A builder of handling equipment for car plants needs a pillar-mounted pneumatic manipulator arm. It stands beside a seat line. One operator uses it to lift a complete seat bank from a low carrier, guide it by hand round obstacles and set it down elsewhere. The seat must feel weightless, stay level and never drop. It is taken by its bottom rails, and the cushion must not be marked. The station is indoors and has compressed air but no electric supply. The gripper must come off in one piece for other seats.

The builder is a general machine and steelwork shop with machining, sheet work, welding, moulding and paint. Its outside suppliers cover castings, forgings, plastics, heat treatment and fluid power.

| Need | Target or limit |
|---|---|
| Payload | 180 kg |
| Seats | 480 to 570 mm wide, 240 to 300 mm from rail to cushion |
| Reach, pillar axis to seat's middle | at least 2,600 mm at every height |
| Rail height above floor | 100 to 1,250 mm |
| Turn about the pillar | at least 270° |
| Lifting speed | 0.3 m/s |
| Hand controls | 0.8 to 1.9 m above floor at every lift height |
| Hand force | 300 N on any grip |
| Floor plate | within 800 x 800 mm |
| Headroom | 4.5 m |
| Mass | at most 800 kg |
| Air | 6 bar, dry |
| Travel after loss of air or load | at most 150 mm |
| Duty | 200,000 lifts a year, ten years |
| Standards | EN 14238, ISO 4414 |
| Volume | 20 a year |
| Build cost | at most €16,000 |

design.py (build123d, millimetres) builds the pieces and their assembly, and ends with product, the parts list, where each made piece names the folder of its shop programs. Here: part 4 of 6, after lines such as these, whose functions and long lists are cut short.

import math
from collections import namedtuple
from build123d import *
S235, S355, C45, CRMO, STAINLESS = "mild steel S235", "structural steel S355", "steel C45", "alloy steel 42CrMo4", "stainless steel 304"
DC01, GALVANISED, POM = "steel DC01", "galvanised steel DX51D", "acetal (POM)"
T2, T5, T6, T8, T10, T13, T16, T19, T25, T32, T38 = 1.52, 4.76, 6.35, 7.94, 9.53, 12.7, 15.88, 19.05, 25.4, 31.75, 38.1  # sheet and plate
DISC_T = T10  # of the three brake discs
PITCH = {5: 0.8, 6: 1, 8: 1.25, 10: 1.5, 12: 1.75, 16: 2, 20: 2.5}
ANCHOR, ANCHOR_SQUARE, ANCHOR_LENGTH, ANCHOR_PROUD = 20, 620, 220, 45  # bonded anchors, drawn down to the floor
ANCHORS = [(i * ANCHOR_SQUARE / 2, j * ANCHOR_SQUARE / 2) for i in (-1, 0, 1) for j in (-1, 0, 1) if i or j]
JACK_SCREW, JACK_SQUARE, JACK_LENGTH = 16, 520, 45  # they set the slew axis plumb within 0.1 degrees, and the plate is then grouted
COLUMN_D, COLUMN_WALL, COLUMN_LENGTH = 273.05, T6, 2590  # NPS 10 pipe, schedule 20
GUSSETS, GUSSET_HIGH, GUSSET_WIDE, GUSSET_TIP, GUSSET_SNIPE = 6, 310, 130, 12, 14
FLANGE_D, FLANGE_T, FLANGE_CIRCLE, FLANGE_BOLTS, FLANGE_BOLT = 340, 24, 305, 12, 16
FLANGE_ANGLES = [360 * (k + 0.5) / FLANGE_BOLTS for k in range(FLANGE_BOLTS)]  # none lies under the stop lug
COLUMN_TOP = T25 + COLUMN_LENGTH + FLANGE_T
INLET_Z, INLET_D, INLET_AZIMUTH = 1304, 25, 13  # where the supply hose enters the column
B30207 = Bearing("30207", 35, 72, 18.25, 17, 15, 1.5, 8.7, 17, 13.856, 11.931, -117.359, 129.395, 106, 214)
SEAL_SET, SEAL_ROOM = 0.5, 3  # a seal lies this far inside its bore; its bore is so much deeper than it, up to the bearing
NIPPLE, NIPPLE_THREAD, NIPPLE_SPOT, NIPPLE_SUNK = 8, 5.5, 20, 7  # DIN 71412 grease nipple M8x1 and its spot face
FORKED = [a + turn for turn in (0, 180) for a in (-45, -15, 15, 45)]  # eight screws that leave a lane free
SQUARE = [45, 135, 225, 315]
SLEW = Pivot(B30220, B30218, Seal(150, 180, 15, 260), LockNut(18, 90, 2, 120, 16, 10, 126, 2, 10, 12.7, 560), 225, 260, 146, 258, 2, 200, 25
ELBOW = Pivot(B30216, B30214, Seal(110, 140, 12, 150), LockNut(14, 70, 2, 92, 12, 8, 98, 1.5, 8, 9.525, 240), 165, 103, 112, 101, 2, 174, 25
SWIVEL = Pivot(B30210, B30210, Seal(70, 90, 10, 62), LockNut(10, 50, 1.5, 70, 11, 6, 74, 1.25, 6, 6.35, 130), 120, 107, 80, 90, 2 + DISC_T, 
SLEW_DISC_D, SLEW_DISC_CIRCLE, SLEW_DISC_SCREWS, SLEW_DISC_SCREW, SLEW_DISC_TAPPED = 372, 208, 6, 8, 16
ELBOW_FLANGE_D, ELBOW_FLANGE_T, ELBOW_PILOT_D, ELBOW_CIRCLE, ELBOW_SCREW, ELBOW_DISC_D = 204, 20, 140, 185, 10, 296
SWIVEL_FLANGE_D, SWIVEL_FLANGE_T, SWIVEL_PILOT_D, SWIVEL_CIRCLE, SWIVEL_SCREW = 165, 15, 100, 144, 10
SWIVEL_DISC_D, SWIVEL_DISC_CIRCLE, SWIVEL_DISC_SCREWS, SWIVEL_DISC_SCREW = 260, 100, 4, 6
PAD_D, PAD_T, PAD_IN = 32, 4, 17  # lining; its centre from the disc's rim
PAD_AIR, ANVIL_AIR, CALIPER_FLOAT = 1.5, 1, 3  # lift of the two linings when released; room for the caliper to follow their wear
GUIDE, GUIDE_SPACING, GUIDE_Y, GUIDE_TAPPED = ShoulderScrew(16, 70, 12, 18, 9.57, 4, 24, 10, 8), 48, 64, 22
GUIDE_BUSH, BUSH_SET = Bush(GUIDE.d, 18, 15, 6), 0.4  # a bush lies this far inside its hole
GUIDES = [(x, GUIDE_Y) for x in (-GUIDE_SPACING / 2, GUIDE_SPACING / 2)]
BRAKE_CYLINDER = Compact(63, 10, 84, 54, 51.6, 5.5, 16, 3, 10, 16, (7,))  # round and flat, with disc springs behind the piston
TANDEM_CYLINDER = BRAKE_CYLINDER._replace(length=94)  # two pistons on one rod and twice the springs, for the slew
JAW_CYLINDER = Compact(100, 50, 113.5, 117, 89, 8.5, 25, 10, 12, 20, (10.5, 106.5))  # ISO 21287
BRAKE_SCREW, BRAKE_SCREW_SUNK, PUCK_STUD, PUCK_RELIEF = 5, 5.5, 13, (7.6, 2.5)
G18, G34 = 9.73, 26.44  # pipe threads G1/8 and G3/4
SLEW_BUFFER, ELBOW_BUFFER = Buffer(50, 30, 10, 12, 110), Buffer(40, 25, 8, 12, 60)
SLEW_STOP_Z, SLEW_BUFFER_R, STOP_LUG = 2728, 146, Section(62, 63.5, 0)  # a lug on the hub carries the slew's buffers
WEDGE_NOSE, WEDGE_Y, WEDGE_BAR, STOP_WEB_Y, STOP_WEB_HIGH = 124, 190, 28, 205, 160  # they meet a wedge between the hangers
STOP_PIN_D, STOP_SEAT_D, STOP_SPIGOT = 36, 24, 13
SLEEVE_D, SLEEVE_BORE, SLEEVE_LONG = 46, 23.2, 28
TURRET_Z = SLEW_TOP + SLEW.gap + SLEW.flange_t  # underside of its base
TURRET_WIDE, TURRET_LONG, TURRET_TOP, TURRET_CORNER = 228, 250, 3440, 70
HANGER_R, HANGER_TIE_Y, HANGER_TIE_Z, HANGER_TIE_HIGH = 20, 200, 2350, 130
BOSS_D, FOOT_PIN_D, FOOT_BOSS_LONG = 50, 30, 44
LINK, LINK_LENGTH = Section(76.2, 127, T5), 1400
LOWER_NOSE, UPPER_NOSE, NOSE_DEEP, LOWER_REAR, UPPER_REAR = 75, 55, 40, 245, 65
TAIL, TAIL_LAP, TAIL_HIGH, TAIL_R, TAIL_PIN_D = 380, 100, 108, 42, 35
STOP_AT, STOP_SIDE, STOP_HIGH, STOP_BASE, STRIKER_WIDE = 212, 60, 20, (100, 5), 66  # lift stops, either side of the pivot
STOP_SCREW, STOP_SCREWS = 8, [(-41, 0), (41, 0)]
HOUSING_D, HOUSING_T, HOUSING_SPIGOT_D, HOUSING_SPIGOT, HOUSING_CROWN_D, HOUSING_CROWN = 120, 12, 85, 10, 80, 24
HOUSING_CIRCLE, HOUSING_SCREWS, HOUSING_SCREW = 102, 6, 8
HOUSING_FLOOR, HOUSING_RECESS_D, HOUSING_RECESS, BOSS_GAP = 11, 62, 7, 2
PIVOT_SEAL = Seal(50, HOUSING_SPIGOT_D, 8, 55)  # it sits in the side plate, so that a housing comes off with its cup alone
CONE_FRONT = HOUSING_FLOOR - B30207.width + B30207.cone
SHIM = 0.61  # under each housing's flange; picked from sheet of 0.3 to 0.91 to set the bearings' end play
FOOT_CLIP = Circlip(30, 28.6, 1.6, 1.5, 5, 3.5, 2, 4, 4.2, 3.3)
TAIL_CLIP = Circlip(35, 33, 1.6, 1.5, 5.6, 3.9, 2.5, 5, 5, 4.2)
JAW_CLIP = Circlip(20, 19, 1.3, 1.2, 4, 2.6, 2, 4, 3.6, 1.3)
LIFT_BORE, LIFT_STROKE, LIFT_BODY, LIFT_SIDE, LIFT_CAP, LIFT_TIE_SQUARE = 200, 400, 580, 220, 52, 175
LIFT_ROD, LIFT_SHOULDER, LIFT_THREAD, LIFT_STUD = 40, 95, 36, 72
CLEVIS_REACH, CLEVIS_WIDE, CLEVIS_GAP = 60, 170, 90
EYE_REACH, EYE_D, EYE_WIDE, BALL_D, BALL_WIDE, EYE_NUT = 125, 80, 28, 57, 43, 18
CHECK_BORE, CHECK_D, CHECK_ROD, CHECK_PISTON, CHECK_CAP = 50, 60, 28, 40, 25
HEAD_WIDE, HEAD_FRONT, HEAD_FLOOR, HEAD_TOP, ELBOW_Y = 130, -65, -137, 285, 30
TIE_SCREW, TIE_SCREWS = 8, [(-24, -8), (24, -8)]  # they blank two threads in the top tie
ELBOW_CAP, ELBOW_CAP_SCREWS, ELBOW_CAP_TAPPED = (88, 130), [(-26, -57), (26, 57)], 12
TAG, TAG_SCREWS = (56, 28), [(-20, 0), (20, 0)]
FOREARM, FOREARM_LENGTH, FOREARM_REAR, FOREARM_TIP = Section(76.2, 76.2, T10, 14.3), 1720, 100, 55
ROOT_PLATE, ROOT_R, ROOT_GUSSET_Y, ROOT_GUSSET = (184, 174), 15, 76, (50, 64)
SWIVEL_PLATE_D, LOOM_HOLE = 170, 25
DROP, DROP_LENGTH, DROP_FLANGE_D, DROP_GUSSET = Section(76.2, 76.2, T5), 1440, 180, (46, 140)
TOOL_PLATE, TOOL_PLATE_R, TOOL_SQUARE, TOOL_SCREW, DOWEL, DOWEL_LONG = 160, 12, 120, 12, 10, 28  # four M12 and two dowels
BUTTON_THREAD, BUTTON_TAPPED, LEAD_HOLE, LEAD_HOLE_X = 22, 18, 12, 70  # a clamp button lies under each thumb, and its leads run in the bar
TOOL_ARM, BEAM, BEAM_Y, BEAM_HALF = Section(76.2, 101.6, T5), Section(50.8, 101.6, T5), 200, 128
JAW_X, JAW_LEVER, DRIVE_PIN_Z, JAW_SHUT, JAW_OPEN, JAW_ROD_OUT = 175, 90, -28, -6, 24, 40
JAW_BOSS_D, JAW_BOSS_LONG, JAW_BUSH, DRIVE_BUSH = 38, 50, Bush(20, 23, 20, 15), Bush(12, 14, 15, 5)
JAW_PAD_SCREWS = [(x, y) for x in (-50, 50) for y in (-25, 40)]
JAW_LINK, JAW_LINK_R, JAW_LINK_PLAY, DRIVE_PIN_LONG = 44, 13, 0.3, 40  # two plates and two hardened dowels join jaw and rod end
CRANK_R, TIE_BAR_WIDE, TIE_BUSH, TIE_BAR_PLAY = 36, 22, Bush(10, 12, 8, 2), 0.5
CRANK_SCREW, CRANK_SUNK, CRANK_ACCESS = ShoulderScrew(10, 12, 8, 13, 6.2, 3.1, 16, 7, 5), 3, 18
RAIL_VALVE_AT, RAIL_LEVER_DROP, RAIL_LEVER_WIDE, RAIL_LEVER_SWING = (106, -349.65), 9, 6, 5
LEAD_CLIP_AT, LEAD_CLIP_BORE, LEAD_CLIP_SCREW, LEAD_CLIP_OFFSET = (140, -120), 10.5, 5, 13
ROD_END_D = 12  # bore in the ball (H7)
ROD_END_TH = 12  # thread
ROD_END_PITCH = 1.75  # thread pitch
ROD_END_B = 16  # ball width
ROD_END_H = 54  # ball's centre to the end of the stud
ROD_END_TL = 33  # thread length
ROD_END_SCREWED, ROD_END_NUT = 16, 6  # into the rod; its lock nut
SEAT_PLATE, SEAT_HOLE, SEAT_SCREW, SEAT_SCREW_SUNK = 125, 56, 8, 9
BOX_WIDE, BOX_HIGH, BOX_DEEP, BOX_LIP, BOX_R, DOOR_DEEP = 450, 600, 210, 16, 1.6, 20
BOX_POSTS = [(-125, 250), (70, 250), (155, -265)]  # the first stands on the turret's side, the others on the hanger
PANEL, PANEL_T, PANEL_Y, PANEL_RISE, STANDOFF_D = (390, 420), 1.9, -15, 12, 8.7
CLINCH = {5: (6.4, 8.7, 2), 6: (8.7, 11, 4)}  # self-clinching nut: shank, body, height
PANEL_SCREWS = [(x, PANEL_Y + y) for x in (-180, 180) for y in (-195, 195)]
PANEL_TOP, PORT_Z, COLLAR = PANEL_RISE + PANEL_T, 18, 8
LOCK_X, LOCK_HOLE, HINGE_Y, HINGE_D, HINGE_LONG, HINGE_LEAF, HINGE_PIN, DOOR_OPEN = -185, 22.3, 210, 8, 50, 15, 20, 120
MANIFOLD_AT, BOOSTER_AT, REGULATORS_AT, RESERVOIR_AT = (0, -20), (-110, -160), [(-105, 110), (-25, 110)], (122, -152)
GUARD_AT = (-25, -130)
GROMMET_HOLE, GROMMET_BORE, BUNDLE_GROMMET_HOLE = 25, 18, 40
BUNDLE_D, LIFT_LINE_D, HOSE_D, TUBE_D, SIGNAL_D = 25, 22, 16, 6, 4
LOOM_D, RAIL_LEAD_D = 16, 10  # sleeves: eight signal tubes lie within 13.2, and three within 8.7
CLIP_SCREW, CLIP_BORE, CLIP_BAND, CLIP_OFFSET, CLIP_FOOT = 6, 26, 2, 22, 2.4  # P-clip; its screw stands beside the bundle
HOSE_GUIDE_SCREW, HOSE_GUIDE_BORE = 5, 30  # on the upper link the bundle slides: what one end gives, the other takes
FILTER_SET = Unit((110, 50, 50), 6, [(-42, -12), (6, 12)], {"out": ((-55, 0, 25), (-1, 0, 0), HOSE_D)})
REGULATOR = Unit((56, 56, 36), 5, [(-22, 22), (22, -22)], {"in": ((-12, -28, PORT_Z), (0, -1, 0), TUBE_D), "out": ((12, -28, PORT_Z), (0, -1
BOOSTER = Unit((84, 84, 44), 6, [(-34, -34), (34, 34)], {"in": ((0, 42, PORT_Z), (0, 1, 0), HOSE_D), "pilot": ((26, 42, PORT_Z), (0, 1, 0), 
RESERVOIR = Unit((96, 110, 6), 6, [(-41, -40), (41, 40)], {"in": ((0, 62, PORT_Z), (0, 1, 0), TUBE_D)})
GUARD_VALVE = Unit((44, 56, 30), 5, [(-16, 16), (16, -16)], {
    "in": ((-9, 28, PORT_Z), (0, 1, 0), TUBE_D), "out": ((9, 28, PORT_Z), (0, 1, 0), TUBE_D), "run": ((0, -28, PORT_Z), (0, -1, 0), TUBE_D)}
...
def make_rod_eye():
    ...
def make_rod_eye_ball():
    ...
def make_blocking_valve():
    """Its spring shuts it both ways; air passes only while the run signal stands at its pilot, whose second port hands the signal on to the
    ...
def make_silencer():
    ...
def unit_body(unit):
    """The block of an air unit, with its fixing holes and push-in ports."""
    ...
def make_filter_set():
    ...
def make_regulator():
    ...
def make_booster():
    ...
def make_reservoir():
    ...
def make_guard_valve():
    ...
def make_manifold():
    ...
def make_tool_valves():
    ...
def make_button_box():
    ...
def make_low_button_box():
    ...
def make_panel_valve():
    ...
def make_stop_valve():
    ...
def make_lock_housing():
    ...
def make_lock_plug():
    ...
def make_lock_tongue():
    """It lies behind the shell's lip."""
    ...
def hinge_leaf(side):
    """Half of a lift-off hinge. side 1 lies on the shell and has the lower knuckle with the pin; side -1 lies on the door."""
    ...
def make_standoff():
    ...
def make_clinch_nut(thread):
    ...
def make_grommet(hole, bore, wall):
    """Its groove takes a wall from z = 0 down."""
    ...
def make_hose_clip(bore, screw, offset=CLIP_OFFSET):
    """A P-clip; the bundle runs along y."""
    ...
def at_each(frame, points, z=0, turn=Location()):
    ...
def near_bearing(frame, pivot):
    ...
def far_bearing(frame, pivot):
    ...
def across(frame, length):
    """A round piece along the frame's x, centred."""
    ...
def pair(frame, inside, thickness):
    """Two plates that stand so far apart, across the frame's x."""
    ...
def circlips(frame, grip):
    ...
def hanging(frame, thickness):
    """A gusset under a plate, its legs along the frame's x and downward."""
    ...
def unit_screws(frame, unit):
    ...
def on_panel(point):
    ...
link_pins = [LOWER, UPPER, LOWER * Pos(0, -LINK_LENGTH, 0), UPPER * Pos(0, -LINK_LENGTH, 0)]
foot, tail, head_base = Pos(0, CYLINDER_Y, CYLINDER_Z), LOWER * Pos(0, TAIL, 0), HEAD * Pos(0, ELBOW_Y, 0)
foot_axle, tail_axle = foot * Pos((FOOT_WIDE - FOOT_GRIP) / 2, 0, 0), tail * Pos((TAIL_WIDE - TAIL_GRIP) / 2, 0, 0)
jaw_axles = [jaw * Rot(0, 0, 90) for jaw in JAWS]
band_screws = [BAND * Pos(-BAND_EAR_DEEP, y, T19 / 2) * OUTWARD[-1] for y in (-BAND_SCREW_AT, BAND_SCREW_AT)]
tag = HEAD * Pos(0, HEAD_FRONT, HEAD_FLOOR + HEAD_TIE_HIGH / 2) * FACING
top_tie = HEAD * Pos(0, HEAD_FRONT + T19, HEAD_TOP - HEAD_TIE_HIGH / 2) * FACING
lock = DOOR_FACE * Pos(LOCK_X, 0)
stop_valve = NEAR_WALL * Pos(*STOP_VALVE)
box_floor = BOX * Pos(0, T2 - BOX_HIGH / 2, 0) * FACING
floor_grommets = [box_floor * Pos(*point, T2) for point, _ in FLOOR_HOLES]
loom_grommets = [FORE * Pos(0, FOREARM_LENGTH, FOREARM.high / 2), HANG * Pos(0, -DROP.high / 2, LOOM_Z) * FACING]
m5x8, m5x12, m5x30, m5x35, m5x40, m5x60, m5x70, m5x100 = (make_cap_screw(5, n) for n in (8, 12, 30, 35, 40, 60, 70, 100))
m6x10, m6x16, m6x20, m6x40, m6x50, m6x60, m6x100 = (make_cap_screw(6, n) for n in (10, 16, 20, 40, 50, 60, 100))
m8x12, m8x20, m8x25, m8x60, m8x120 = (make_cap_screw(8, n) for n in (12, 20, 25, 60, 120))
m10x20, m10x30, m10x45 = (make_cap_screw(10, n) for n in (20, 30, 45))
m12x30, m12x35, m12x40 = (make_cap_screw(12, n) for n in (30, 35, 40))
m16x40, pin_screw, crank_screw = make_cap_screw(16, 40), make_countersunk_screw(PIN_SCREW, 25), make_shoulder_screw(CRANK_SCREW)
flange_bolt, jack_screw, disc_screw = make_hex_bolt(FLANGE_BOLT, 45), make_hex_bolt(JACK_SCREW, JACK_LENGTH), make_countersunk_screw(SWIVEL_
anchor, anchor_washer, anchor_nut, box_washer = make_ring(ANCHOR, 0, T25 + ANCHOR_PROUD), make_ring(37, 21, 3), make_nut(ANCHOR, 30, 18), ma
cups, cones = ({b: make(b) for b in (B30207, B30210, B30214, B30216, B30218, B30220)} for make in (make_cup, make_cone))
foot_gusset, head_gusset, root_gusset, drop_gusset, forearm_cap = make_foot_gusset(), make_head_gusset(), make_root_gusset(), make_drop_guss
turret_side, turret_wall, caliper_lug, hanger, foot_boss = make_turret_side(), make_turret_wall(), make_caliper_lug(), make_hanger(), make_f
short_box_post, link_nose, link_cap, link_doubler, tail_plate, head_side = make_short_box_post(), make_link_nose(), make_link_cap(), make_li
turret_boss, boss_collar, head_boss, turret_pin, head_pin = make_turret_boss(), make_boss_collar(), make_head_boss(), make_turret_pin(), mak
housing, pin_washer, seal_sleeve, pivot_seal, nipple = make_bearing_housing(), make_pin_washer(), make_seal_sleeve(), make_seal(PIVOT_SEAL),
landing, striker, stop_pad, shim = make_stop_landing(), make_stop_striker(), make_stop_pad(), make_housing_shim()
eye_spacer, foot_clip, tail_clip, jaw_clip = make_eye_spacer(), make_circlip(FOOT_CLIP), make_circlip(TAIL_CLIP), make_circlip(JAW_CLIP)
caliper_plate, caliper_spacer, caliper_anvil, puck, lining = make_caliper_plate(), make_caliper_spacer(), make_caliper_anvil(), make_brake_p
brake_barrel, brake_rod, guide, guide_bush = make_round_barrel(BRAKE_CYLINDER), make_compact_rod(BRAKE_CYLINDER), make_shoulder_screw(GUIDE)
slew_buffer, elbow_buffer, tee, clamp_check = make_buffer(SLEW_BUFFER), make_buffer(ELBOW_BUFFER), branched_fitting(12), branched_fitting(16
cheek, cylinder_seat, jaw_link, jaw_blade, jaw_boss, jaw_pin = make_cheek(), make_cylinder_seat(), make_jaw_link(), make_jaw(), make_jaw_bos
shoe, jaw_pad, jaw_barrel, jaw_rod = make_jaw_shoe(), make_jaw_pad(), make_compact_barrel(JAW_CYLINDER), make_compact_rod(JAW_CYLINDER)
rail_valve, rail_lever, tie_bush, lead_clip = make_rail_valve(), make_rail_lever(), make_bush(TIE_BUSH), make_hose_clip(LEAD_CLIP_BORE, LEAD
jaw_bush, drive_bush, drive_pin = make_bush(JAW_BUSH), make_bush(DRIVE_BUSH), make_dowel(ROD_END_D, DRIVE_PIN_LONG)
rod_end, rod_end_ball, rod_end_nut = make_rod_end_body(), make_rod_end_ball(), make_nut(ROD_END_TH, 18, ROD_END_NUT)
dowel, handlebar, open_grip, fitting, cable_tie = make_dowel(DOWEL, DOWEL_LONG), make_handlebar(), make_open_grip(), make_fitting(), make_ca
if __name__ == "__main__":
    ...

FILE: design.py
    hose_clip, hose_guide = make_hose_clip(CLIP_BORE, CLIP_SCREW), make_hose_clip(HOSE_GUIDE_BORE, HOSE_GUIDE_SCREW)
    shell_leaf, door_leaf, standoff, regulator, panel_valve, panel_nut = hinge_leaf(1), hinge_leaf(-1), make_standoff(), make_regulator(), make_panel_valve(), make_nut(22, 26, 4)
    box_grommet, bundle_grommet = make_grommet(GROMMET_HOLE, GROMMET_BORE, T2), make_grommet(BUNDLE_GROMMET_HOLE, BUNDLE_D + 3, T2)
    clinch_nuts = {thread: make_clinch_nut(thread) for thread in CLINCH}

    assembly = Compound(children=[
        Location() * make_base_plate(),  # Base plate-1
        *[p * anchor for p in at_each(Location(), ANCHORS)],  # Anchor
        *[p * anchor_washer for p in at_each(Location(), ANCHORS, T25)],  # Anchor washer
        *[p * anchor_nut for p in at_each(Location(), ANCHORS, T25 + 3)],  # Anchor nut
        *[p * jack_screw for p in at_each(Location(), square(JACK_SQUARE), JACK_LENGTH)],  # Jack screw
        Rot(0, 0, INLET_AZIMUTH) * Pos(0, 0, T25) * make_column(),  # Column-1
        *[Rot(0, 0, 360 * k / GUSSETS - 90) * Pos(COLUMN_D / 2, T10 / 2, T25) * FACING * foot_gusset for k in range(GUSSETS)],  # Foot gusset
        Pos(0, 0, COLUMN_TOP - FLANGE_T) * make_top_flange(),  # Top flange-1
        INLET * make_grommet(INLET_D, GROMMET_BORE, COLUMN_WALL + 0.7),  # Column grommet-1
        BAND * make_band(),  # Band-1
        BAND * Rot(0, 0, 180) * make_band_strap(),  # Band strap-1
        *[p * m10x45 for p in band_screws],  # Band screw
        BAND * Pos(0, T13 / 2, T19) * FACING * make_filter_arm(),  # Filter arm-1
        FILTER * make_filter_set(),  # Filter set-1
        *[p * m6x60 for p in unit_screws(FILTER, FILTER_SET)],  # Filter screw

        Pos(0, 0, COLUMN_TOP) * make_hub_flange(),  # Hub flange-1
        *[p * flange_bolt for p in at_each(Location(), circle(FLANGE_CIRCLE, FLANGE_ANGLES), COLUMN_TOP + FLANGE_T)],  # Flange bolt
        SLEW_HUB * make_slew_hub(),  # Slew hub-1
        SLEW_LUG * make_stop_lug(),  # Stop lug-1
        *[p * slew_buffer for p in SLEW_BUFFERS],  # Slew buffer with thread lock
        Pos(0, 0, SLEW_DISC_TOP - DISC_T) * make_slew_disc(),  # Slew disc-1
        *[p * m8x20 for p in at_each(Location(), circle(SLEW_DISC_CIRCLE, SLEW_DISC_SCREWS), SLEW_DISC_TOP)],  # Slew disc screw
        near_bearing(SLEW_HUB, SLEW) * cups[SLEW.near],  # Slew upper bearing cup-1
        near_bearing(SLEW_HUB, SLEW) * cones[SLEW.near],  # Slew upper bearing cone-1
        far_bearing(SLEW_HUB, SLEW) * cups[SLEW.far],  # Slew lower bearing cup-1
        far_bearing(SLEW_HUB, SLEW) * cones[SLEW.far],  # Slew lower bearing cone-1
        SLEW_HUB * Pos(0, 0, SEAL_SET) * make_seal(SLEW.seal),  # Slew seal-1
        SLEW_HUB * make_slew_spindle(),  # Slew spindle-1
        SLEW_HUB * Pos(0, 0, SLEW.far_back) * make_tab_washer(SLEW.nut),  # Slew tab washer-1
        SLEW_HUB * Pos(0, 0, SLEW.far_back + SLEW.nut.washer_t) * make_lock_nut(SLEW.nut),  # Slew lock nut-1

        Pos(0, 0, TURRET_Z) * make_turret_base(),  # Turret base-1
        *[p * m16x40 for p in at_each(Location(), circle(SLEW.circle, SLEW.angles), TURRET_FLOOR)],  # Turret screw
        *[p * turret_side for p in pair(Pos(0, 0, TURRET_FLOOR), TURRET_INSIDE, T19)],  # Turret side
        *[Pos(0, y, TURRET_FLOOR) * FACING * turret_wall for y in (T13 - TURRET_LONG / 2, TURRET_LONG / 2)],  # Turret wall
        *[p * Pos(0, 0, -T19) * landing for p in LANDINGS],  # Stop landing
        *[p * stop_pad for p in LANDINGS],  # Lift stop
        *[q * m8x20 for p in LANDINGS for q in at_each(p, STOP_SCREWS, STOP_BASE[1])],  # Lift stop screw
        Pos(0, 0, TURRET_TOP - T13) * make_turret_tie(),  # Turret tie-1
        *[p * caliper_lug for p in pair(Pos(0, -TURRET_LONG / 2, TURRET_Z), LUG_GAP, T19)],  # Caliper lug
        CALIPERS[0] * Pos(0, 0, POST_Z) * make_slew_post(),  # Slew caliper post-1
        *[CALIPERS[0] * Pos(0, 0, POST_Z) * p * m8x60 for p in POST_HOLES],  # Post screw
        *[p * hanger for p in pair(foot, TURRET_WIDE, T10)],  # Hanger
        Pos(0, HANGER_TIE_Y, HANGER_TIE_Z) * FACING * make_hanger_tie(),  # Hanger tie-1
        Pos(0, 0, SLEW_STOP_Z - T38 / 2) * make_stop_wedge(),  # Stop wedge-1
        Pos(0, STOP_WEB_Y, SLEW_STOP_Z + T38 / 2) * FACING * make_stop_web(),  # Stop web-1
        *[foot * Pos(side * (FOOT_WIDE / 2 - FOOT_BOSS_LONG), 0, 0) * OUTWARD[side] * foot_boss for side in (1, -1)],  # Foot boss
        BOX * Pos(*BOX_POSTS[0]) * make_long_box_post(),  # Long box post-1
        *[p * short_box_post for p in at_each(BOX, BOX_POSTS[1:])],  # Short box post

        LOWER * make_lower_link(),  # Lower link-1
        UPPER * make_upper_link(),  # Upper link-1
        *[link * Pos(-LINK.wide / 2, -LINK_LENGTH - nose, 0) * ACROSS * link_nose for link, nose in ((LOWER, LOWER_NOSE), (UPPER, UPPER_NOSE))],  # Link nose
        *[link * Pos(0, rear + T5, 0) * FACING * link_cap for link, rear in ((LOWER, LOWER_REAR), (UPPER, UPPER_REAR))],  # Link cap
        *[p * tail_plate for p in pair(LOWER, LINK.wide, T13)],  # Tail plate
        *[across(p, boss_length(TURRET_WIDE)) * turret_boss for p in link_pins[:2]],  # Turret boss
        *[p * Pos(side * LINK.wide / 2, 0, 0) * OUTWARD[side] * boss_collar for p in link_pins[:2] for side in (1, -1)],  # Boss collar
        *[across(p, boss_length(HEAD_WIDE)) * head_boss for p in link_pins[2:]],  # Head boss
        *[link * p * link_doubler for link in (LOWER, UPPER) for p in LINK_BEVELS],  # Link doubler
        *[across(p, pivot_pin_length(TURRET_WIDE)) * turret_pin for p in link_pins[:2]],  # Turret pin
        *[across(p, pivot_pin_length(HEAD_WIDE)) * head_pin for p in link_pins[2:]],  # Head pin
        *[p * housing for p in HOUSINGS],  # Bearing housing
        *[p * Pos(0, 0, HOUSING_FLOOR) * FLIP * cups[B30207] for p in HOUSINGS],  # Link bearing cup
        *[p * Pos(0, 0, HOUSING_FLOOR) * FLIP * cones[B30207] for p in HOUSINGS],  # Link bearing cone
        *[p * Pos(0, 0, CONE_FRONT) * pin_washer for p in HOUSINGS],  # Pin washer
        *[p * Pos(0, 0, CONE_FRONT + T6 - 0.04) * pin_screw for p in HOUSINGS],  # Pin screw with thread lock
        *[p * Pos(0, 0, SEAL_SET - SHIM - T19) * pivot_seal for p in HOUSINGS],  # Link seal
        *[p * Pos(0, 0, -SHIM) * shim for p in HOUSINGS],  # Housing shim
        *[p * Pos(0, 0, -SHIM - T19 - BOSS_GAP) * seal_sleeve for p in HOUSINGS],  # Seal sleeve
        *[q * m8x25 for p in HOUSINGS for q in at_each(p, circle(HOUSING_CIRCLE, HOUSING_SCREWS), HOUSING_T)],  # Housing screw
        *[p * Pos(0, 0, HOUSING_CROWN) * nipple for p in HOUSINGS],  # Housing nipple
        *[LOWER * Pos(0, y, -LINK.high / 2 - T10) * striker for y in (-STOP_AT, STOP_AT)],  # Stop striker

        BARREL * make_lift_barrel(),  # Lift cylinder-1
        EYE * Pos(0, 0, -EYE_REACH - EYE_NUT) * make_lift_rod(),  # Lift rod-1
        EYE * Pos(0, 0, -EYE_REACH - EYE_NUT) * make_nut(LIFT_THREAD, 55, EYE_NUT),  # Rod nut-1
        EYE * make_rod_eye(),  # Rod eye-1
        EYE * OUTWARD[1] * make_rod_eye_ball(),  # Rod eye ball-1
        *[tail * Pos(side * BALL_WIDE / 2, 0, 0) * OUTWARD[side] * eye_spacer for side in (1, -1)],  # Eye spacer
        across(tail_axle, pin_length(TAIL_GRIP, TAIL_CLIP)) * make_tail_pin(),  # Tail pin-1
        *[p * tail_clip for p in circlips(tail_axle, TAIL_GRIP)],  # Tail circlip
        across(foot_axle, pin_length(FOOT_GRIP, FOOT_CLIP)) * make_foot_pin(),  # Foot pin-1
        *[p * foot_clip for p in circlips(foot_axle, FOOT_GRIP)],  # Foot circlip
        CHECK * make_check_barrel(),  # Hydraulic check-1
        CHECK * Pos(0, 0, CYLINDER_SPAN) * make_check_rod(),  # Check rod-1
        tail * Pos(-TAIL_WIDE / 2, 0, 0) * OUTWARD[-1] * make_check_spacer(),  # Check spacer-1
        BLOCKING_VALVE_AT * make_blocking_valve(),  # Blocking valve-1
        SILENCER_AT * make_silencer(),  # Silencer-1

        *[p * head_side for p in pair(HEAD, HEAD_INSIDE, T19)],  # Head side
        head_base * Pos(0, 0, HEAD_UNDER) * make_head_base(),  # Head base-1
        *[head_base * Rot(0, 0, turn) * Pos(HEAD_WIDE / 2, T10 / 2, HEAD_FLOOR) * FACING * head_gusset for turn in (0, 180)],  # Head gusset
        top_tie * make_head_top_tie(),  # Head top tie-1
        *[p * m8x12 for p in at_each(top_tie, TIE_SCREWS, T19)],  # Tie screw
        tag * Pos(0, 0, -T19) * make_head_foot_tie(),  # Head foot tie-1
        tag * make_rating_plate(),  # Rating plate-1
        head_base * Pos(0, 0, HEAD_FLOOR) * make_elbow_cap(),  # Elbow cap-1
        *[p * m6x10 for p in at_each(tag, TAG_SCREWS, T2) + at_each(head_base, ELBOW_CAP_SCREWS, HEAD_FLOOR + T2)],  # Cover screw
        ELBOW_HUB * make_elbow_hub(),  # Elbow hub-1
        FIN * make_stop_fin(),  # Stop fin-1
        *[FIN * p * elbow_buffer for p in FIN_BUFFERS],  # Elbow buffer with thread lock
        head_base * Pos(0, 0, ELBOW_DISC_Z) * make_elbow_disc(),  # Elbow disc-1
        *[p * m10x45 for p in at_each(head_base, circle(ELBOW_CIRCLE, FORKED), ELBOW_DISC_Z, FLIP)],  # Elbow hub screw
        near_bearing(ELBOW_HUB, ELBOW) * cups[ELBOW.near],  # Elbow lower bearing cup-1
        near_bearing(ELBOW_HUB, ELBOW) * cones[ELBOW.near],  # Elbow lower bearing cone-1
        far_bearing(ELBOW_HUB, ELBOW) * cups[ELBOW.far],  # Elbow upper bearing cup-1
        far_bearing(ELBOW_HUB, ELBOW) * cones[ELBOW.far],  # Elbow upper bearing cone-1
        ELBOW_HUB * Pos(0, 0, SEAL_SET) * make_seal(ELBOW.seal),  # Elbow seal-1
        ELBOW_SPINDLE * make_elbow_spindle(),  # Elbow spindle-1
        ELBOW_SPINDLE * Pos(0, 0, ELBOW.far_back) * make_tab_washer(ELBOW.nut),  # Elbow tab washer-1
        ELBOW_SPINDLE * Pos(0, 0, ELBOW.far_back + ELBOW.nut.washer_t) * make_lock_nut(ELBOW.nut),  # Elbow lock nut-1

        FORE * make_forearm(),  # Forearm-1
        *[FORE * Pos(0, y, 0) * FACING * forearm_cap for y in (-FOREARM_REAR, FOREARM_LENGTH + FOREARM_TIP + T5)],  # Forearm cap
        FORE * Pos(0, 0, FOREARM.high / 2) * make_root_plate(),  # Root plate-1
        *[hanging(FORE * Rot(0, 0, turn) * Pos(FOREARM.wide / 2, y, FOREARM.high / 2), T10) * root_gusset for turn in (0, 180) for y in (-ROOT_GUSSET_Y, ROOT_GUSSET_Y)],  # Root gusset
        *[p * m12x40 for p in at_each(FORE, circle(ELBOW.circle, ELBOW.angles), FOREARM.high / 2, FLIP)],  # Root screw
        CALIPERS[1] * Pos(0, 0, POST_Z) * make_elbow_post(),  # Elbow caliper post-1
        CALIPERS[2] * Pos(0, 0, POST_Z) * make_swivel_post(),  # Swivel caliper post-1
        FORE * Pos(0, FOREARM_LENGTH, -FOREARM.high / 2 - T16) * make_swivel_plate(),  # Swivel plate-1
        STOP_PIN * make_stop_pin(),  # Stop pin-1
        STOP_PIN * Pos(0, 0, STOP_PIN_LONG) * make_ring(SLEEVE_D, SLEEVE_BORE, SLEEVE_LONG),  # Stop sleeve-1
        SWIVEL_HUB * make_swivel_hub(),  # Swivel hub-1
        *[p * m10x30 for p in at_each(FORE * Pos(0, FOREARM_LENGTH), circle(SWIVEL_CIRCLE, SQUARE), -FOREARM.high / 2)],  # Swivel hub screw
        *[place(SWIVEL_HUB, SWIVEL) * cups[SWIVEL.near] for place in (near_bearing, far_bearing)],  # Swivel bearing cup
        *[place(SWIVEL_HUB, SWIVEL) * cones[SWIVEL.near] for place in (near_bearing, far_bearing)],  # Swivel bearing cone
        SWIVEL_HUB * Pos(0, 0, SEAL_SET) * make_seal(SWIVEL.seal),  # Swivel seal-1
        SWIVEL_SPINDLE * make_swivel_spindle(),  # Swivel spindle-1
        SWIVEL_SPINDLE * Pos(0, 0, SWIVEL.far_back) * make_tab_washer(SWIVEL.nut),  # Swivel tab washer-1
        SWIVEL_SPINDLE * Pos(0, 0, SWIVEL.far_back + SWIVEL.nut.washer_t) * make_lock_nut(SWIVEL.nut),  # Swivel lock nut-1
        SWIVEL_SPINDLE * Pos(0, 0, -SWIVEL.gap) * make_swivel_disc(),  # Swivel disc-1
        *[p * disc_screw for p in at_each(SWIVEL_SPINDLE, circle(SWIVEL_DISC_CIRCLE, SWIVEL_DISC_SCREWS), DISC_T - SWIVEL.gap - 0.08)],  # Swivel disc screw
        *[hub * Pos(p.hub_d / 2 - NIPPLE_SUNK, 0, p.nipple_z) * OUTWARD[1] * nipple for hub, p in ((SLEW_HUB, SLEW), (ELBOW_HUB, ELBOW), (SWIVEL_HUB, SWIVEL))],  # Hub nipple

        *[c * Pos(0, 0, CALIPER_RISE) * caliper_plate for c in FLOATS],  # Caliper plate
        *[c * Pos(0, 0, CALIPER_RISE - T25) * caliper_spacer for c in FLOATS],  # Caliper spacer
        *[c * Pos(0, 0, CALIPER_FOOT) * caliper_anvil for c in FLOATS],  # Caliper anvil
        *[p * guide_bush for c in FLOATS for z in (CALIPER_TOP - BUSH_SET - GUIDE_BUSH.long, CALIPER_FOOT + BUSH_SET) for p in at_each(c, GUIDES, z)],  # Guide bush
        *[p * guide for c in CALIPERS for p in at_each(c, GUIDES, POST_Z + GUIDE_SUNK, FLIP)],  # Caliper guide with thread lock
        *[c * Pos(0, 0, z) * lining for z in (PAD_AIR, CALIPER_RISE - T25) for c in FLOATS],  # Brake lining
        *[c * Pos(0, 0, PAD_AIR + PAD_T) * puck for c in FLOATS],  # Brake puck

        BRAKE_BARRELS[0] * make_round_barrel(TANDEM_CYLINDER),  # Tandem cylinder-1
        BRAKE_BARRELS[0] * make_compact_rod(TANDEM_CYLINDER),  # Tandem rod-1
        *[p * m5x100 for p in at_each(BRAKE_BARRELS[0], square(TANDEM_CYLINDER.spacing), BRAKE_SCREW_SUNK, FLIP)],  # Tandem cylinder screw
        *[p * brake_barrel for p in BRAKE_BARRELS[1:]],  # Brake cylinder
        *[p * brake_rod for p in BRAKE_BARRELS[1:]],  # Brake rod
        *[q * m5x60 for p in BRAKE_BARRELS[1:] for q in at_each(p, square(BRAKE_CYLINDER.spacing), BRAKE_SCREW_SUNK, FLIP)],  # Brake cylinder screw

        HANG * Pos(0, 0, DROP_TOP) * make_drop_flange(),  # Drop flange-1
        *[p * m12x35 for p in at_each(HANG, circle(SWIVEL.circle, SWIVEL.angles), DROP_TOP, FLIP)],  # Drop screw
        HANG * Pos(0, 0, DROP_FOOT) * make_drop_tube(),  # Drop tube-1
        *[hanging(HANG * Rot(0, 0, 90 * k) * Pos(DROP.wide / 2, 0, DROP_TOP), T10) * drop_gusset for k in range(4)],  # Drop gusset
        HANG * Pos(0, 0, DROP_FOOT - T16) * make_foot_plate(),  # Foot plate-1
        HANG * Rot(0, 0, 90) * Pos(DROP.wide / 2, T10 / 2, DROP_FOOT) * FACING * make_foot_rib(),  # Foot rib-1
        *[p * handlebar for p in (HANDLE, LOW_HANDLE)],  # Handlebar
        *[p * open_grip for p in HAND_BUTTONS],  # Open grip
        *[p * panel_valve for p in HAND_BUTTONS],  # Clamp button
        TOOL_VALVES_AT * make_tool_valves(),  # Tool valves-1
        *[p * m5x40 for p in unit_screws(TOOL_VALVES_AT, TOOL_VALVES)],  # Tool valve screw
        BUTTON_BOX_AT * make_button_box(),  # Button box-1
        CLAMP_REGULATOR_AT * regulator,  # Clamp regulator-1
        *[p * m5x70 for p in unit_screws(BUTTON_BOX_AT, BUTTON_BOX) + unit_screws(LOW_BUTTON_BOX_AT, LOW_BUTTON_BOX)],  # Button box screw

        HANG * Pos(0, 0, DROP_FOOT - 2 * T16) * make_tool_plate(),  # Tool plate-1
        *[p * dowel for p in at_each(HANG, TOOL_DOWELS, DROP_FOOT - T16 - DOWEL_LONG / 2)],  # Tool dowel
        *[p * m12x30 for p in at_each(HANG, square(TOOL_SQUARE), DROP_FOOT)],  # Tool screw
        TOOL * Pos(0, -BEAM.wide / 2, 0) * make_tool_arm(),  # Tool arm-1
        SEAT_STOP * make_seat_stop(),  # Seat stop-1
        LOW_BUTTON_BOX_AT * make_low_button_box(),  # Low button box-1
        TOOL * make_beam(),  # Beam-1
        *[jaw * Pos(0, y, 0) * FACING * cheek for jaw in JAWS for y in (BEAM.wide / 2 + T10, -BEAM.wide / 2)],  # Cheek
        *[p * Pos(0, 0, -T16) * cylinder_seat for p in JAW_SEATS],  # Cylinder seat
        *[p * jaw_barrel for p in JAW_BARRELS],  # Clamp cylinder
        *[p * Pos(0, 0, JAW_ROD_OUT) * jaw_rod for p in JAW_BARRELS],  # Clamp rod
        *[q * m8x120 for p in JAW_BARRELS for q in at_each(p, square(JAW_CYLINDER.spacing), SEAT_SCREW_SUNK, FLIP)],  # Clamp cylinder screw
        *[p * FLIP * rod_end for p in ROD_ENDS],  # Rod end
        *[p * rod_end_ball for p in ROD_ENDS],  # Rod end ball
        *[p * Pos(0, 0, ROD_END_H - ROD_END_SCREWED - ROD_END_NUT) * rod_end_nut for p in ROD_ENDS],  # Rod end nut
        *[q * jaw_link for p in DRIVE_PINS for q in pair(p * Rot(0, 0, 90), ROD_END_B + 2 * JAW_LINK_PLAY, T10)],  # Jaw link
        *[across(p * Rot(0, 0, 90), DRIVE_PIN_LONG) * drive_pin for pins in zip(DRIVE_PINS, ROD_ENDS) for p in pins],  # Drive pin
        *[across(p * Rot(0, 0, 90), DRIVE_BUSH.long) * drive_bush for p in DRIVE_PINS],  # Drive bush
        *[p * jaw_blade for p in JAW_BLADES],  # Jaw
        *[across(p, JAW_BOSS_LONG) * jaw_boss for p in jaw_axles],  # Jaw boss
        *[p * Pos(side * (JAW_BOSS_LONG / 2 - JAW_BUSH.long - 0.5), 0, 0) * OUTWARD[side] * jaw_bush for p in jaw_axles for side in (1, -1)],  # Jaw bush
        *[across(p, pin_length(JAW_GRIP, JAW_CLIP)) * jaw_pin for p in jaw_axles],  # Jaw pin
        *[q * jaw_clip for p in jaw_axles for q in circlips(p, JAW_GRIP)],  # Jaw circlip
        *[p * shoe for p in SHOES],  # Jaw shoe
        *[p * Pos(0, JAW_PAD_Y, T6) * jaw_pad for p in SHOES],  # Jaw pad
        *[q * m6x20 for p in SHOES for q in at_each(p * Pos(0, JAW_PAD_Y), JAW_PAD_SCREWS, 0, FLIP)],  # Pad screw
        TIE_BAR * make_tie_bar(),  # Tie bar-1
        *[p * tie_bush for p in at_each(TIE_BAR, TIE_BAR_HOLES, (T8 - TIE_BUSH.long) / 2)],  # Tie bush
        *[p * Pos(0, 0, -CRANK_SUNK) * crank_screw for p in CRANK_PINS],  # Crank screw with thread lock
        *[p * rail_valve for p in RAIL_VALVES],  # Rail valve
        *[p * RAIL_SHAFT * Rot(0, 0, RAIL_LEVER_SWING) * rail_lever for p in RAIL_VALVES],  # Rail lever
        *[q * m5x30 for p in RAIL_VALVES for q in unit_screws(p, RAIL_VALVE)],  # Rail valve screw
        *[p * lead_clip for p in LEAD_CLIPS],  # Lead clip
        *[p * Pos(LEAD_CLIP_OFFSET, 0, CLIP_FOOT) * m5x12 for p in LEAD_CLIPS],  # Lead clip screw

        BOX * make_box_shell(),  # Box shell-1
        BOX * Pos(0, BOX_HIGH / 2, 0) * FACING * make_box_roof(),  # Box roof-1
        box_floor * make_box_floor(),  # Box floor-1
        *[p * box_washer for p in at_each(BOX, BOX_POSTS, T2)],  # Box washer
        *[p * m10x20 for p in at_each(BOX, BOX_POSTS, T2 + 2)],  # Box screw with thread lock
        DOOR_FACE * make_box_door(),  # Box door-1
        *[p * shell_leaf for p in HINGES],  # Hinge shell leaf
        *[p * door_leaf for p in HINGES],  # Hinge door leaf
        lock * make_lock_housing(),  # Lock housing-1
        lock * make_lock_plug(),  # Lock plug-1
        lock * Pos(0, 0, -DOOR_DEEP - T2) * make_lock_tongue(),  # Lock tongue-1
        lock * Pos(0, 0, -DOOR_DEEP - T2 - 3) * FLIP * m5x8,  # Tongue screw-1
        *[p * panel_valve for p in PANEL_VALVES],  # Panel valve
        stop_valve * make_stop_valve(),  # Stop valve-1
        *[p * Pos(0, 0, -T2) * FLIP * panel_nut for p in (lock, *PANEL_VALVES, stop_valve)],  # Panel nut
        *[p * standoff for p in at_each(BOX, PANEL_SCREWS)],  # Standoff
        BOX * Pos(0, 0, PANEL_RISE) * make_valve_panel(),  # Valve panel-1
        *[p * m6x10 for p in at_each(BOX, PANEL_SCREWS, PANEL_TOP)],  # Panel screw
        *[p * clinch_nuts[5] for p in at_each(BOX, PANEL_NUTS[5], PANEL_RISE, FLIP)],  # Small clinch nut
        *[p * clinch_nuts[6] for p in at_each(BOX, PANEL_NUTS[6], PANEL_RISE, FLIP)],  # Clinch nut
        on_panel(MANIFOLD_AT) * make_manifold(),  # Valve manifold-1
        on_panel(BOOSTER_AT) * make_booster(),  # Volume booster-1
        on_panel(RESERVOIR_AT) * make_reservoir(),  # Reservoir-1
        on_panel(GUARD_AT) * make_guard_valve(),  # Guard valve-1
        *[p * m5x35 for p in unit_screws(on_panel(GUARD_AT), GUARD_VALVE)],  # Guard valve screw
        *[on_panel(p) * regulator for p in REGULATORS_AT],  # Regulator
        *[q * m5x40 for p in (*map(on_panel, REGULATORS_AT), CLAMP_REGULATOR_AT) for q in unit_screws(p, REGULATOR)],  # Regulator screw
        *[p * m6x16 for p in unit_screws(on_panel(RESERVOIR_AT), RESERVOIR)],  # Tank screw
        *[p * m6x50 for p in unit_screws(on_panel(BOOSTER_AT), BOOSTER)],  # Booster screw
        *[p * box_grommet for p in [*at_each(BOX, BOX_GROMMETS, T2), floor_grommets[0]]],  # Box grommet
        *[p * bundle_grommet for p in floor_grommets[1:]],  # Bundle grommet

        ROOT_JUNCTION_AT * unit_body(ROOT_JUNCTION),  # Root junction-1
        *[p * m6x100 for p in unit_screws(ROOT_JUNCTION_AT, ROOT_JUNCTION)],  # Junction screw
        TIP_JUNCTION_AT * unit_body(TIP_JUNCTION),  # Tip junction-1
        *[q * m6x40 for p, unit in ((on_panel(MANIFOLD_AT), MANIFOLD), (TIP_JUNCTION_AT, TIP_JUNCTION)) for q in unit_screws(p, unit)],  # Valve screw
        loom_grommets[0] * make_grommet(LOOM_HOLE, GROMMET_BORE, FOREARM.wall),  # Forearm grommet-1
        loom_grommets[1] * make_grommet(LOOM_HOLE, GROMMET_BORE, DROP.wall),  # Drop grommet-1
        *[p * fitting for p in FITTINGS],  # Push-in fitting
        *[p * tee for p in CLAMP_TEES],  # Push-in tee
        *[p * clamp_check for p in CLAMP_CHECKS],  # Clamp check valve
        *[p * hose_guide for p in HOSE_GUIDES],  # Hose guide
        *[p * Pos(CLIP_OFFSET, 0, CLIP_FOOT) * m5x8 for p in HOSE_GUIDES],  # Hose guide screw
        *[p * hose_clip for p in CLIPS],  # Hose clip
        *[p * Pos(CLIP_OFFSET, 0, CLIP_FOOT) * m6x10 for p in CLIPS],  # Clip screw
        *[p * FACING * cable_tie for p in TIES],  # Cable tie
    ])

    X, Y, Z = (1, 0, 0), (0, 1, 0), (0, 0, 1)
    WORLD = Location()

    def spot(frame, point=(0, 0, 0)):
        return [round(v, 3) for v in (frame * Pos(*point)).position]

    def way(frame, direction=Z):
        return [round(v, 5) for v in ((frame * Pos(*direction)).position - frame.position).normalized()]

    def back(direction):
        return tuple(-v for v in direction)

    def each(name, first, last=None):
        """Copies 1 to first, or first to last."""
        return [f"{name}-{k}" for k in (range(1, first + 1) if last is None else range(first, last + 1))]

    def ones(*names):
        return [f"{name}-1" for name in names]

    # ---- Pieces ----
    YELLOW, CREAM = "#f7b500 paint", "#e8dfc6 paint"

    def made(material, finish, *names):
        return {name: {"folder": name.lower().replace(" ", "_"), "material": material, "finish": finish} for name in names}

    def standard(size, *names):
        return {name: {"bought": size} for name in names}

    def unit(name, material, finish, grams, *threads, **more):
        return {"bought": name, "material": material, "finish": finish, "grams": grams, **({"threads": list(threads)} if threads else {}), **more}

    def thread(male, d, pitch, start, end):
        return {"male": male, "d": d, "pitch": pitch, "from": [0, 0, start] if isinstance(start, (int, float)) else start, "to": [0, 0, end] if isinstance(end, (int, float)) else end}

    def bearing(name, b):
        sold = f"taper roller bearing {b.name}, {b.bore} x {b.od} x {b.width}"
        return {f"{name} cup": unit(sold, "bearing steel 100Cr6", "ground steel", b.cup_grams), f"{name} cone": unit(sold, "bearing steel 100Cr6", "ground steel", b.cone_grams)}

    def seal(s):
        return unit(f"rotary shaft seal {s.shaft} x {s.od} x {s.wide}, type A, nbr", "rubber", "black rubber", s.grams)

    def locking(name, p):
        n = p.nut
        return {f"{name} seal": seal(p.seal),
                f"{name} tab washer": unit(f"tab washer MB{n.size}, DIN 5406", "steel", "bare steel", n.grams // 8),
                f"{name} lock nut": unit(f"slotted lock nut KM{n.size}, M{n.thread} x {n.pitch}, DIN 981", "steel", "bare steel", n.grams, thread(False, n.thread, n.pitch, 0, n.high))}

    def compact(name, c, sold, grams):
        ports = [thread(False, G18, 0.907, [0, -c.side / 2, z], [0, 7.5 - c.side / 2, z]) for z in c.ports]
        top = c.length + c.shoulder
        return {f"{name} cylinder": unit(sold, "aluminium", "aluminium", grams[0], *ports), f"{name} rod": unit(sold, "stainless steel", "stainless steel", grams[1], thread(False, c.thread, PITCH[c.thread], top, top - c.deep))}

    def bush(b):
        return unit(f"wrapped composite bush {b.bore} x {b.od} x {b.long}", "steel, bronze and PTFE", "bronze", b.grams)

    def shoulder_screw(s, grams):
        return unit(f"shoulder screw {s.d} x {s.long}, M{s.thread}, ISO 7379, 12.9", "alloy steel 12.9", "blackened steel", grams, thread(True, s.thread, PITCH[s.thread], -s.neck_long, -s.stud))

    def buffer(b):
        return unit(f"polyurethane stop buffer {b.d} x {b.high} on a steel plate, stud M{b.thread} x {b.stud}, 90 Shore A", "polyurethane on steel", "black rubber", b.grams, thread(True, b.thread, PITCH[b.thread], 0, -b.stud))

    def circlip(c):
        return unit(f"shaft circlip DIN 471 {c.shaft} x {c.thick}, groove {c.groove} x {c.wide}", "spring steel", "blackened spring steel", c.grams, flexible=True)

    def grommet(hole, wall):
        return unit(f"rubber grommet for a {hole} mm hole, {wall} mm panel", "rubber", "black rubber", 4, flexible=True)

    LIFT_SOLD = f"ISO 15552 air cylinder {LIFT_BORE} x {LIFT_STROKE}, low friction, cushioned, with rear clevis, 18100 N pull at 6 bar"
    CHECK_SOLD = f"hydraulic check {CHECK_BORE} x {LIFT_STROKE} with eyes, low friction, 20 kN: stop valve opened by air and shut by spring, velocity fuses at 165 mm/s each way, overload relief"
    EYE_SOLD = f"female rod end M{LIFT_THREAD} x 2, bore {TAIL_PIN_D}, 100 kN"
    HINGE_SOLD, LOCK_SOLD = f"half of a weld-on lift-off hinge {HINGE_LONG} mm with a stop at {DOOR_OPEN} degrees", "quarter-turn cam lock 22 mm"
    NIPPLE_SOLD = unit("grease nipple M8x1, DIN 71412 A, straight", "zinc steel", "zinc steel", 4.4, thread(True, NIPPLE, 1, -NIPPLE_THREAD, 0))
    PANEL_THREAD, G34_STUD = thread(True, BUTTON_THREAD, 1.5, 0, -14), thread(True, G34, 1.814, 0, -14)
    ROD_END_SOLD, RAIL_VALVE_SOLD = "rod end M12, male, right-hand, bore 12, 19 kN", "5/2 hinge lever valve, 120 mm lever, spring return, 4 mm push-in, 10 bar"
    pieces = {
        **made(S235, CREAM, "Base plate", "Column", "Foot gusset", "Top flange"),
        **made(S235, YELLOW, "Band", "Band strap", "Filter arm", "Handlebar", "Elbow cap"),
        **made(S355, YELLOW, "Hub flange", "Slew hub", "Elbow hub", "Swivel hub", "Turret base", "Turret side", "Turret wall", "Turret tie", "Caliper lug", "Slew caliper post", "Hanger", "Hanger tie", "Foot boss",
               "Long box post", "Short box post", "Lower link", "Upper link", "Link nose", "Link cap", "Tail plate", "Turret boss", "Head boss", "Head side", "Head base", "Head top tie", "Head foot tie",
               "Forearm", "Forearm cap", "Root plate", "Root gusset", "Elbow caliper post", "Swivel caliper post", "Swivel plate", "Drop flange", "Drop tube", "Drop gusset", "Foot plate",
               "Tool plate", "Tool arm", "Seat stop", "Beam", "Cheek", "Cylinder seat", "Stop landing", "Stop striker", "Caliper plate", "Caliper spacer", "Caliper anvil",
               "Stop lug", "Stop wedge", "Stop web", "Stop fin", "Stop pin", "Head gusset", "Boss collar", "Link doubler", "Foot rib"),
        **made(CRMO, YELLOW, "Slew spindle", "Elbow spindle", "Swivel spindle"),
        **made(CRMO, "ground steel", "Turret pin", "Head pin", "Foot pin", "Tail pin", "Jaw pin", "Seal sleeve"),
        **made(S355, "blackened steel", "Slew disc", "Elbow disc", "Swivel disc", "Jaw link", "Tie bar", "Pin washer"),
        **made(C45, "blackened steel", "Bearing housing", "Brake puck", "Eye spacer", "Check spacer"),
        **made(STAINLESS, "stainless steel", "Jaw", "Jaw boss", "Jaw shoe", "Rating plate", "Housing shim"),
        **made(POM, "#f4efd8 plastic", "Jaw pad"),
        **made(DC01, CREAM, "Box shell", "Box roof", "Box floor", "Box door"),
        **made(GALVANISED, "zinc steel", "Valve panel"),
        "Anchor": unit(f"bonded anchor stud M{ANCHOR} x {ANCHOR_LENGTH}, grade 8.8, as it stands out of the floor", "zinc steel", "zinc steel", 135, thread(True, ANCHOR, PITCH[ANCHOR], 0, T25 + ANCHOR_PROUD)),
        "Housing screw": {"bought": "ISO4762 M8x25", "finish": "zinc steel"},
        **standard("ISO7089 M20", "Anchor washer"), **standard("ISO4032 M20", "Anchor nut"), **standard("ISO7089 M10", "Box washer"),
        **standard("ISO4017 M16x45", "Flange bolt", "Jack screw"), **standard("ISO4762 M16x40", "Turret screw"),
        **standard("ISO4762 M12x40", "Root screw"), **standard("ISO4762 M12x30", "Tool screw"), **standard("ISO4762 M12x35", "Drop screw"), **standard("ISO4035 M12", "Rod end nut"),
        **standard("ISO4762 M10x20", "Box screw with thread lock"), **standard("ISO4762 M10x30", "Swivel hub screw"), **standard("ISO4762 M10x45", "Elbow hub screw", "Band screw"),
        **standard("ISO4762 M8x12", "Tie screw"), **standard("ISO4762 M8x20", "Slew disc screw", "Lift stop screw"), **standard("ISO4762 M8x60", "Post screw"), **standard("ISO4762 M8x120", "Clamp cylinder screw"),
        **standard("ISO4762 M6x10", "Cover screw", "Panel screw", "Clip screw"), **standard("ISO4762 M6x16", "Tank screw"), **standard("ISO4762 M6x20", "Pad screw"), **standard("ISO4762 M6x40", "Valve screw"),
        **standard("ISO4762 M6x50", "Booster screw"), **standard("ISO4762 M6x60", "Filter screw"),
        **standard("ISO4762 M6x100", "Junction screw"), **standard("ISO10642 M6x20", "Swivel disc screw"), **standard("ISO10642 M8x25", "Pin screw with thread lock"),
        **standard("ISO4762 M5x8", "Tongue screw", "Hose guide screw"), **standard("ISO4762 M5x12", "Lead clip screw"), **standard("ISO4762 M5x30", "Rail valve screw"),
        **standard("ISO4762 M5x40", "Regulator screw", "Tool valve screw"), **standard("ISO4762 M5x70", "Button box screw"),
        **standard("ISO4762 M5x35", "Guard valve screw"), **standard("ISO4762 M5x60", "Brake cylinder screw"), **standard("ISO4762 M5x100", "Tandem cylinder screw"),
        "Caliper guide with thread lock": shoulder_screw(GUIDE, 155), "Crank screw with thread lock": shoulder_screw(CRANK_SCREW, 21),
        "Drive pin": unit(f"hardened dowel pin {ROD_END_D} m6 x {DRIVE_PIN_LONG}, steel, ISO 8734", "bearing steel 100Cr6", "ground steel", 35),
        **standard(f"ISO2338 {DOWEL}x{DOWEL_LONG}", "Tool dowel"), **standard(f"STANDOFF M6x{PANEL_RISE}", "Standoff"),
        **standard("CLINCH M5", "Small clinch nut"), **standard("CLINCH M6", "Clinch nut"),
        **bearing("Slew upper bearing", SLEW.near), **bearing("Slew lower bearing", SLEW.far), **bearing("Elbow lower bearing", ELBOW.near), **bearing("Elbow upper bearing", ELBOW.far),
        **bearing("Swivel bearing", SWIVEL.near), **bearing("Link bearing", B30207),
        **locking("Slew", SLEW), **locking("Elbow", ELBOW), **locking("Swivel", SWIVEL),
        "Link seal": seal(PIVOT_SEAL), "Housing nipple": NIPPLE_SOLD, "Hub nipple": NIPPLE_SOLD,
        "Foot circlip": circlip(FOOT_CLIP), "Tail circlip": circlip(TAIL_CLIP), "Jaw circlip": circlip(JAW_CLIP),
        "Jaw bush": bush(JAW_BUSH), "Drive bush": bush(DRIVE_BUSH), "Guide bush": bush(GUIDE_BUSH), "Tie bush": bush(TIE_BUSH),
        "Rod end": unit(ROD_END_SOLD, "zinc steel", "zinc steel", 59, thread(True, ROD_END_TH, ROD_END_PITCH, -ROD_END_H, ROD_END_TL - ROD_END_H)),
        "Rod end ball": unit(ROD_END_SOLD, "bearing steel", "chrome", 26),
        "Lift cylinder": unit(LIFT_SOLD, "aluminium", "anodised aluminium", 17000, *[thread(False, G34, 1.814, [0, LIFT_SIDE / 2, CLEVIS_REACH + z], [0, LIFT_SIDE / 2 - 18, CLEVIS_REACH + z]) for z in (LIFT_CAP / 2, LIFT_BODY - LIFT_CAP / 2)]),
        "Lift rod": unit(LIFT_SOLD, "chromed steel C45", "chrome", 8600, thread(True, LIFT_THREAD, 2, 0, LIFT_STUD)),
        "Rod nut": unit(f"thin hexagon nut M{LIFT_THREAD} x 2, ISO 8675", "zinc steel", "zinc steel", 220, thread(False, LIFT_THREAD, 2, 0, EYE_NUT)),
        "Rod eye": unit(EYE_SOLD, "zinc steel", "zinc steel", 1300, thread(False, LIFT_THREAD, 2, -EYE_REACH, 60 - EYE_REACH)),
        "Rod eye ball": unit(EYE_SOLD, "bearing steel", "chrome", 370),
        "Blocking valve": unit("2/2 blocking valve G3/4, air-piloted, normally shut both ways, with bleed screw, 22 mm push-in, 10 bar", "aluminium", "aluminium", 650, G34_STUD),
        "Hydraulic check": unit(CHECK_SOLD, "steel", "black paint", 7200), "Check rod": unit(CHECK_SOLD, "chromed steel C45", "chrome", 4200),
        "Clamp check valve": unit("pilot-operated check valve G1/8, 6 mm push-in, 4 mm pilot, 10 bar", "brass", "nickel", 36, thread(True, G18, 0.907, 0, -6)),
        "Push-in tee": unit("push-in tee G1/8, 6 mm run, 4 mm branch, 10 bar", "brass", "nickel", 20, thread(True, G18, 0.907, 0, -6)),
        "Silencer": unit("sintered bronze silencer G3/4", "bronze", "bronze", 90, G34_STUD),
        **compact("Brake", BRAKE_CYLINDER, "spring-applied brake cylinder 63 x 10, 1400 N, lifted by air from 5 bar, rod tapped M10", (760, 80)),
        **compact("Tandem", TANDEM_CYLINDER, "spring-applied tandem brake cylinder 63 x 10, 2750 N, lifted by air from 5 bar, rod tapped M10", (1330, 170)),
        **compact("Clamp", JAW_CYLINDER, "ISO 21287 air cylinder 100 x 50, double-acting, rod tapped M12, 4712 N push at 6 bar", (2440, 384)),
        "Brake lining": unit("brake friction pad, round, 31 x 4", "phenolic friction material", "dark grey", 6),

        "Slew buffer with thread lock": buffer(SLEW_BUFFER), "Elbow buffer with thread lock": buffer(ELBOW_BUFFER),
        "Stop sleeve": unit(f"polyurethane buffer sleeve {SLEEVE_D} x {SLEEVE_LONG} for a {STOP_SEAT_D} mm pin, 90 Shore A", "polyurethane rubber", "black rubber", 42),
        "Lift stop": unit(f"polyurethane stop pad {STOP_SIDE} x {STOP_SIDE} x {STOP_HIGH} on a steel base, 90 Shore A", "polyurethane on steel", "#5f86c4 plastic", 290),
        "Open grip": unit("push-on handle grip for 25.4 mm tube, open at both ends", "rubber", "black rubber", 46),
        "Filter set": unit("filter regulator G1/2, 5 um, with gauge and lockable shut-off valve, 10 bar", "aluminium", "grey paint", 950),
        "Valve manifold": unit("manifold with ten air-piloted valves: main dump, selector, up, down, bleed, brake and logic, 10 bar", "aluminium", "aluminium", 2900),
        "Volume booster": unit("volume booster 1:1, G3/4, 10 bar", "aluminium", "grey paint", 900),
        "Reservoir": unit("air reservoir 0.3 l, 16 bar", "stainless steel", "stainless steel", 600),
        "Guard valve": unit("adjustable pressure threshold valve 3/2, 1 to 8 bar", "aluminium", "aluminium", 220),
        "Regulator": unit("precision pressure regulator 0.1 to 8 bar with gauge", "aluminium", "grey paint", 400),
        "Clamp regulator": unit("precision pressure regulator 0.1 to 2 bar with gauge", "aluminium", "grey paint", 400),
        "Tool valves": unit("manifold with two-hand, release, clamp and brake valves, 10 bar", "aluminium", "aluminium", 1400),
        "Button box": unit("air push-button station, buttons at the side: latching stop, up and down, brakes, guarded release", "ABS", "white plastic", 520),
        "Low button box": unit("air push-button station, buttons in front: latching stop, up and down, brakes, guarded release", "ABS", "dark grey plastic", 520),
        "Rail valve": unit(RAIL_VALVE_SOLD, "aluminium", "aluminium", 110), "Rail lever": unit(RAIL_VALVE_SOLD, "stainless steel", "stainless steel", 40),
        "Root junction": unit("multi-tube coupling block with one tap, 10 bar", "aluminium", YELLOW, 600),
        "Tip junction": unit("multi-tube distributor block, 10 bar", "aluminium", "aluminium", 300),
        **dict.fromkeys(("Panel valve", "Clamp button"), unit("22 mm panel push-button 3/2 air valve", "PA6", "dark grey plastic", 45, PANEL_THREAD)),
        "Stop valve": unit("22 mm emergency stop mushroom button, latching 3/2 air valve", "PA6", "#c8202c plastic", 80, PANEL_THREAD),
        "Panel nut": unit("hex lock nut M22x1.5, 26 across flats", "brass", "nickel", 6, thread(False, BUTTON_THREAD, 1.5, 0, 4)),
        "Hinge shell leaf": unit(f"pin {HINGE_SOLD}", "mild steel S235", CREAM, 28), "Hinge door leaf": unit(f"socket {HINGE_SOLD}", "mild steel S235", CREAM, 18),
        "Lock housing": unit(LOCK_SOLD, "zinc", "chrome", 40, thread(True, 22, 1.5, 0, -18)),
        "Lock plug": unit(LOCK_SOLD, "zinc", "chrome", 22, thread(False, 5, 0.8, -DOOR_DEEP - T2 - 2.8, 9 - DOOR_DEEP - T2)),
        "Lock tongue": unit("tongue 35 mm for a quarter-turn cam lock", "zinc steel", "zinc steel", 14),
        "Push-in fitting": unit("push-in pneumatic fitting G1/8, 6 mm tube, straight, 10 bar", "brass", "nickel", 10, thread(True, G18, 0.907, 0, -6)),
        "Hose clip": unit("P-clip 25 mm, band 15 wide, M6", "zinc steel", "zinc steel", 18),
        "Hose guide": unit(f"nylon P-clip {HOSE_GUIDE_BORE} mm, M{HOSE_GUIDE_SCREW}", "pa66", "natural white nylon", 5),
        "Lead clip": unit(f"P-clip {RAIL_LEAD_D} mm, band 15 wide, M{LEAD_CLIP_SCREW}", "zinc steel", "zinc steel", 8),
        "Cable tie": unit("nylon cable tie, 7.6 wide", "pa66", "natural white nylon", 3),
        "Column grommet": grommet(INLET_D, 6), "Box grommet": grommet(GROMMET_HOLE, 1.5), "Bundle grommet": grommet(BUNDLE_GROMMET_HOLE, 1.5),
        "Forearm grommet": grommet(LOOM_HOLE, 10), "Drop grommet": grommet(LOOM_HOLE, 5),
    }

    # ---- Weldments: MAG, and TIG on the jaws and the box. Each row: piece, the way it comes from, what it is welded to ----
    UP, DOWN, AXES = Z, back(Z), ("Slew", "Elbow", "Swivel")
    weldments = {
        "column": ("Base plate-1", [
            ("Column-1", UP, "Base plate-1"), *[(g, UP, "Base plate-1", "Column-1") for g in each("Foot gusset", GUSSETS)], ("Top flange-1", UP, "Column-1")]),
        "filter bracket": ("Band-1", [("Filter arm-1", UP, "Band-1")]),
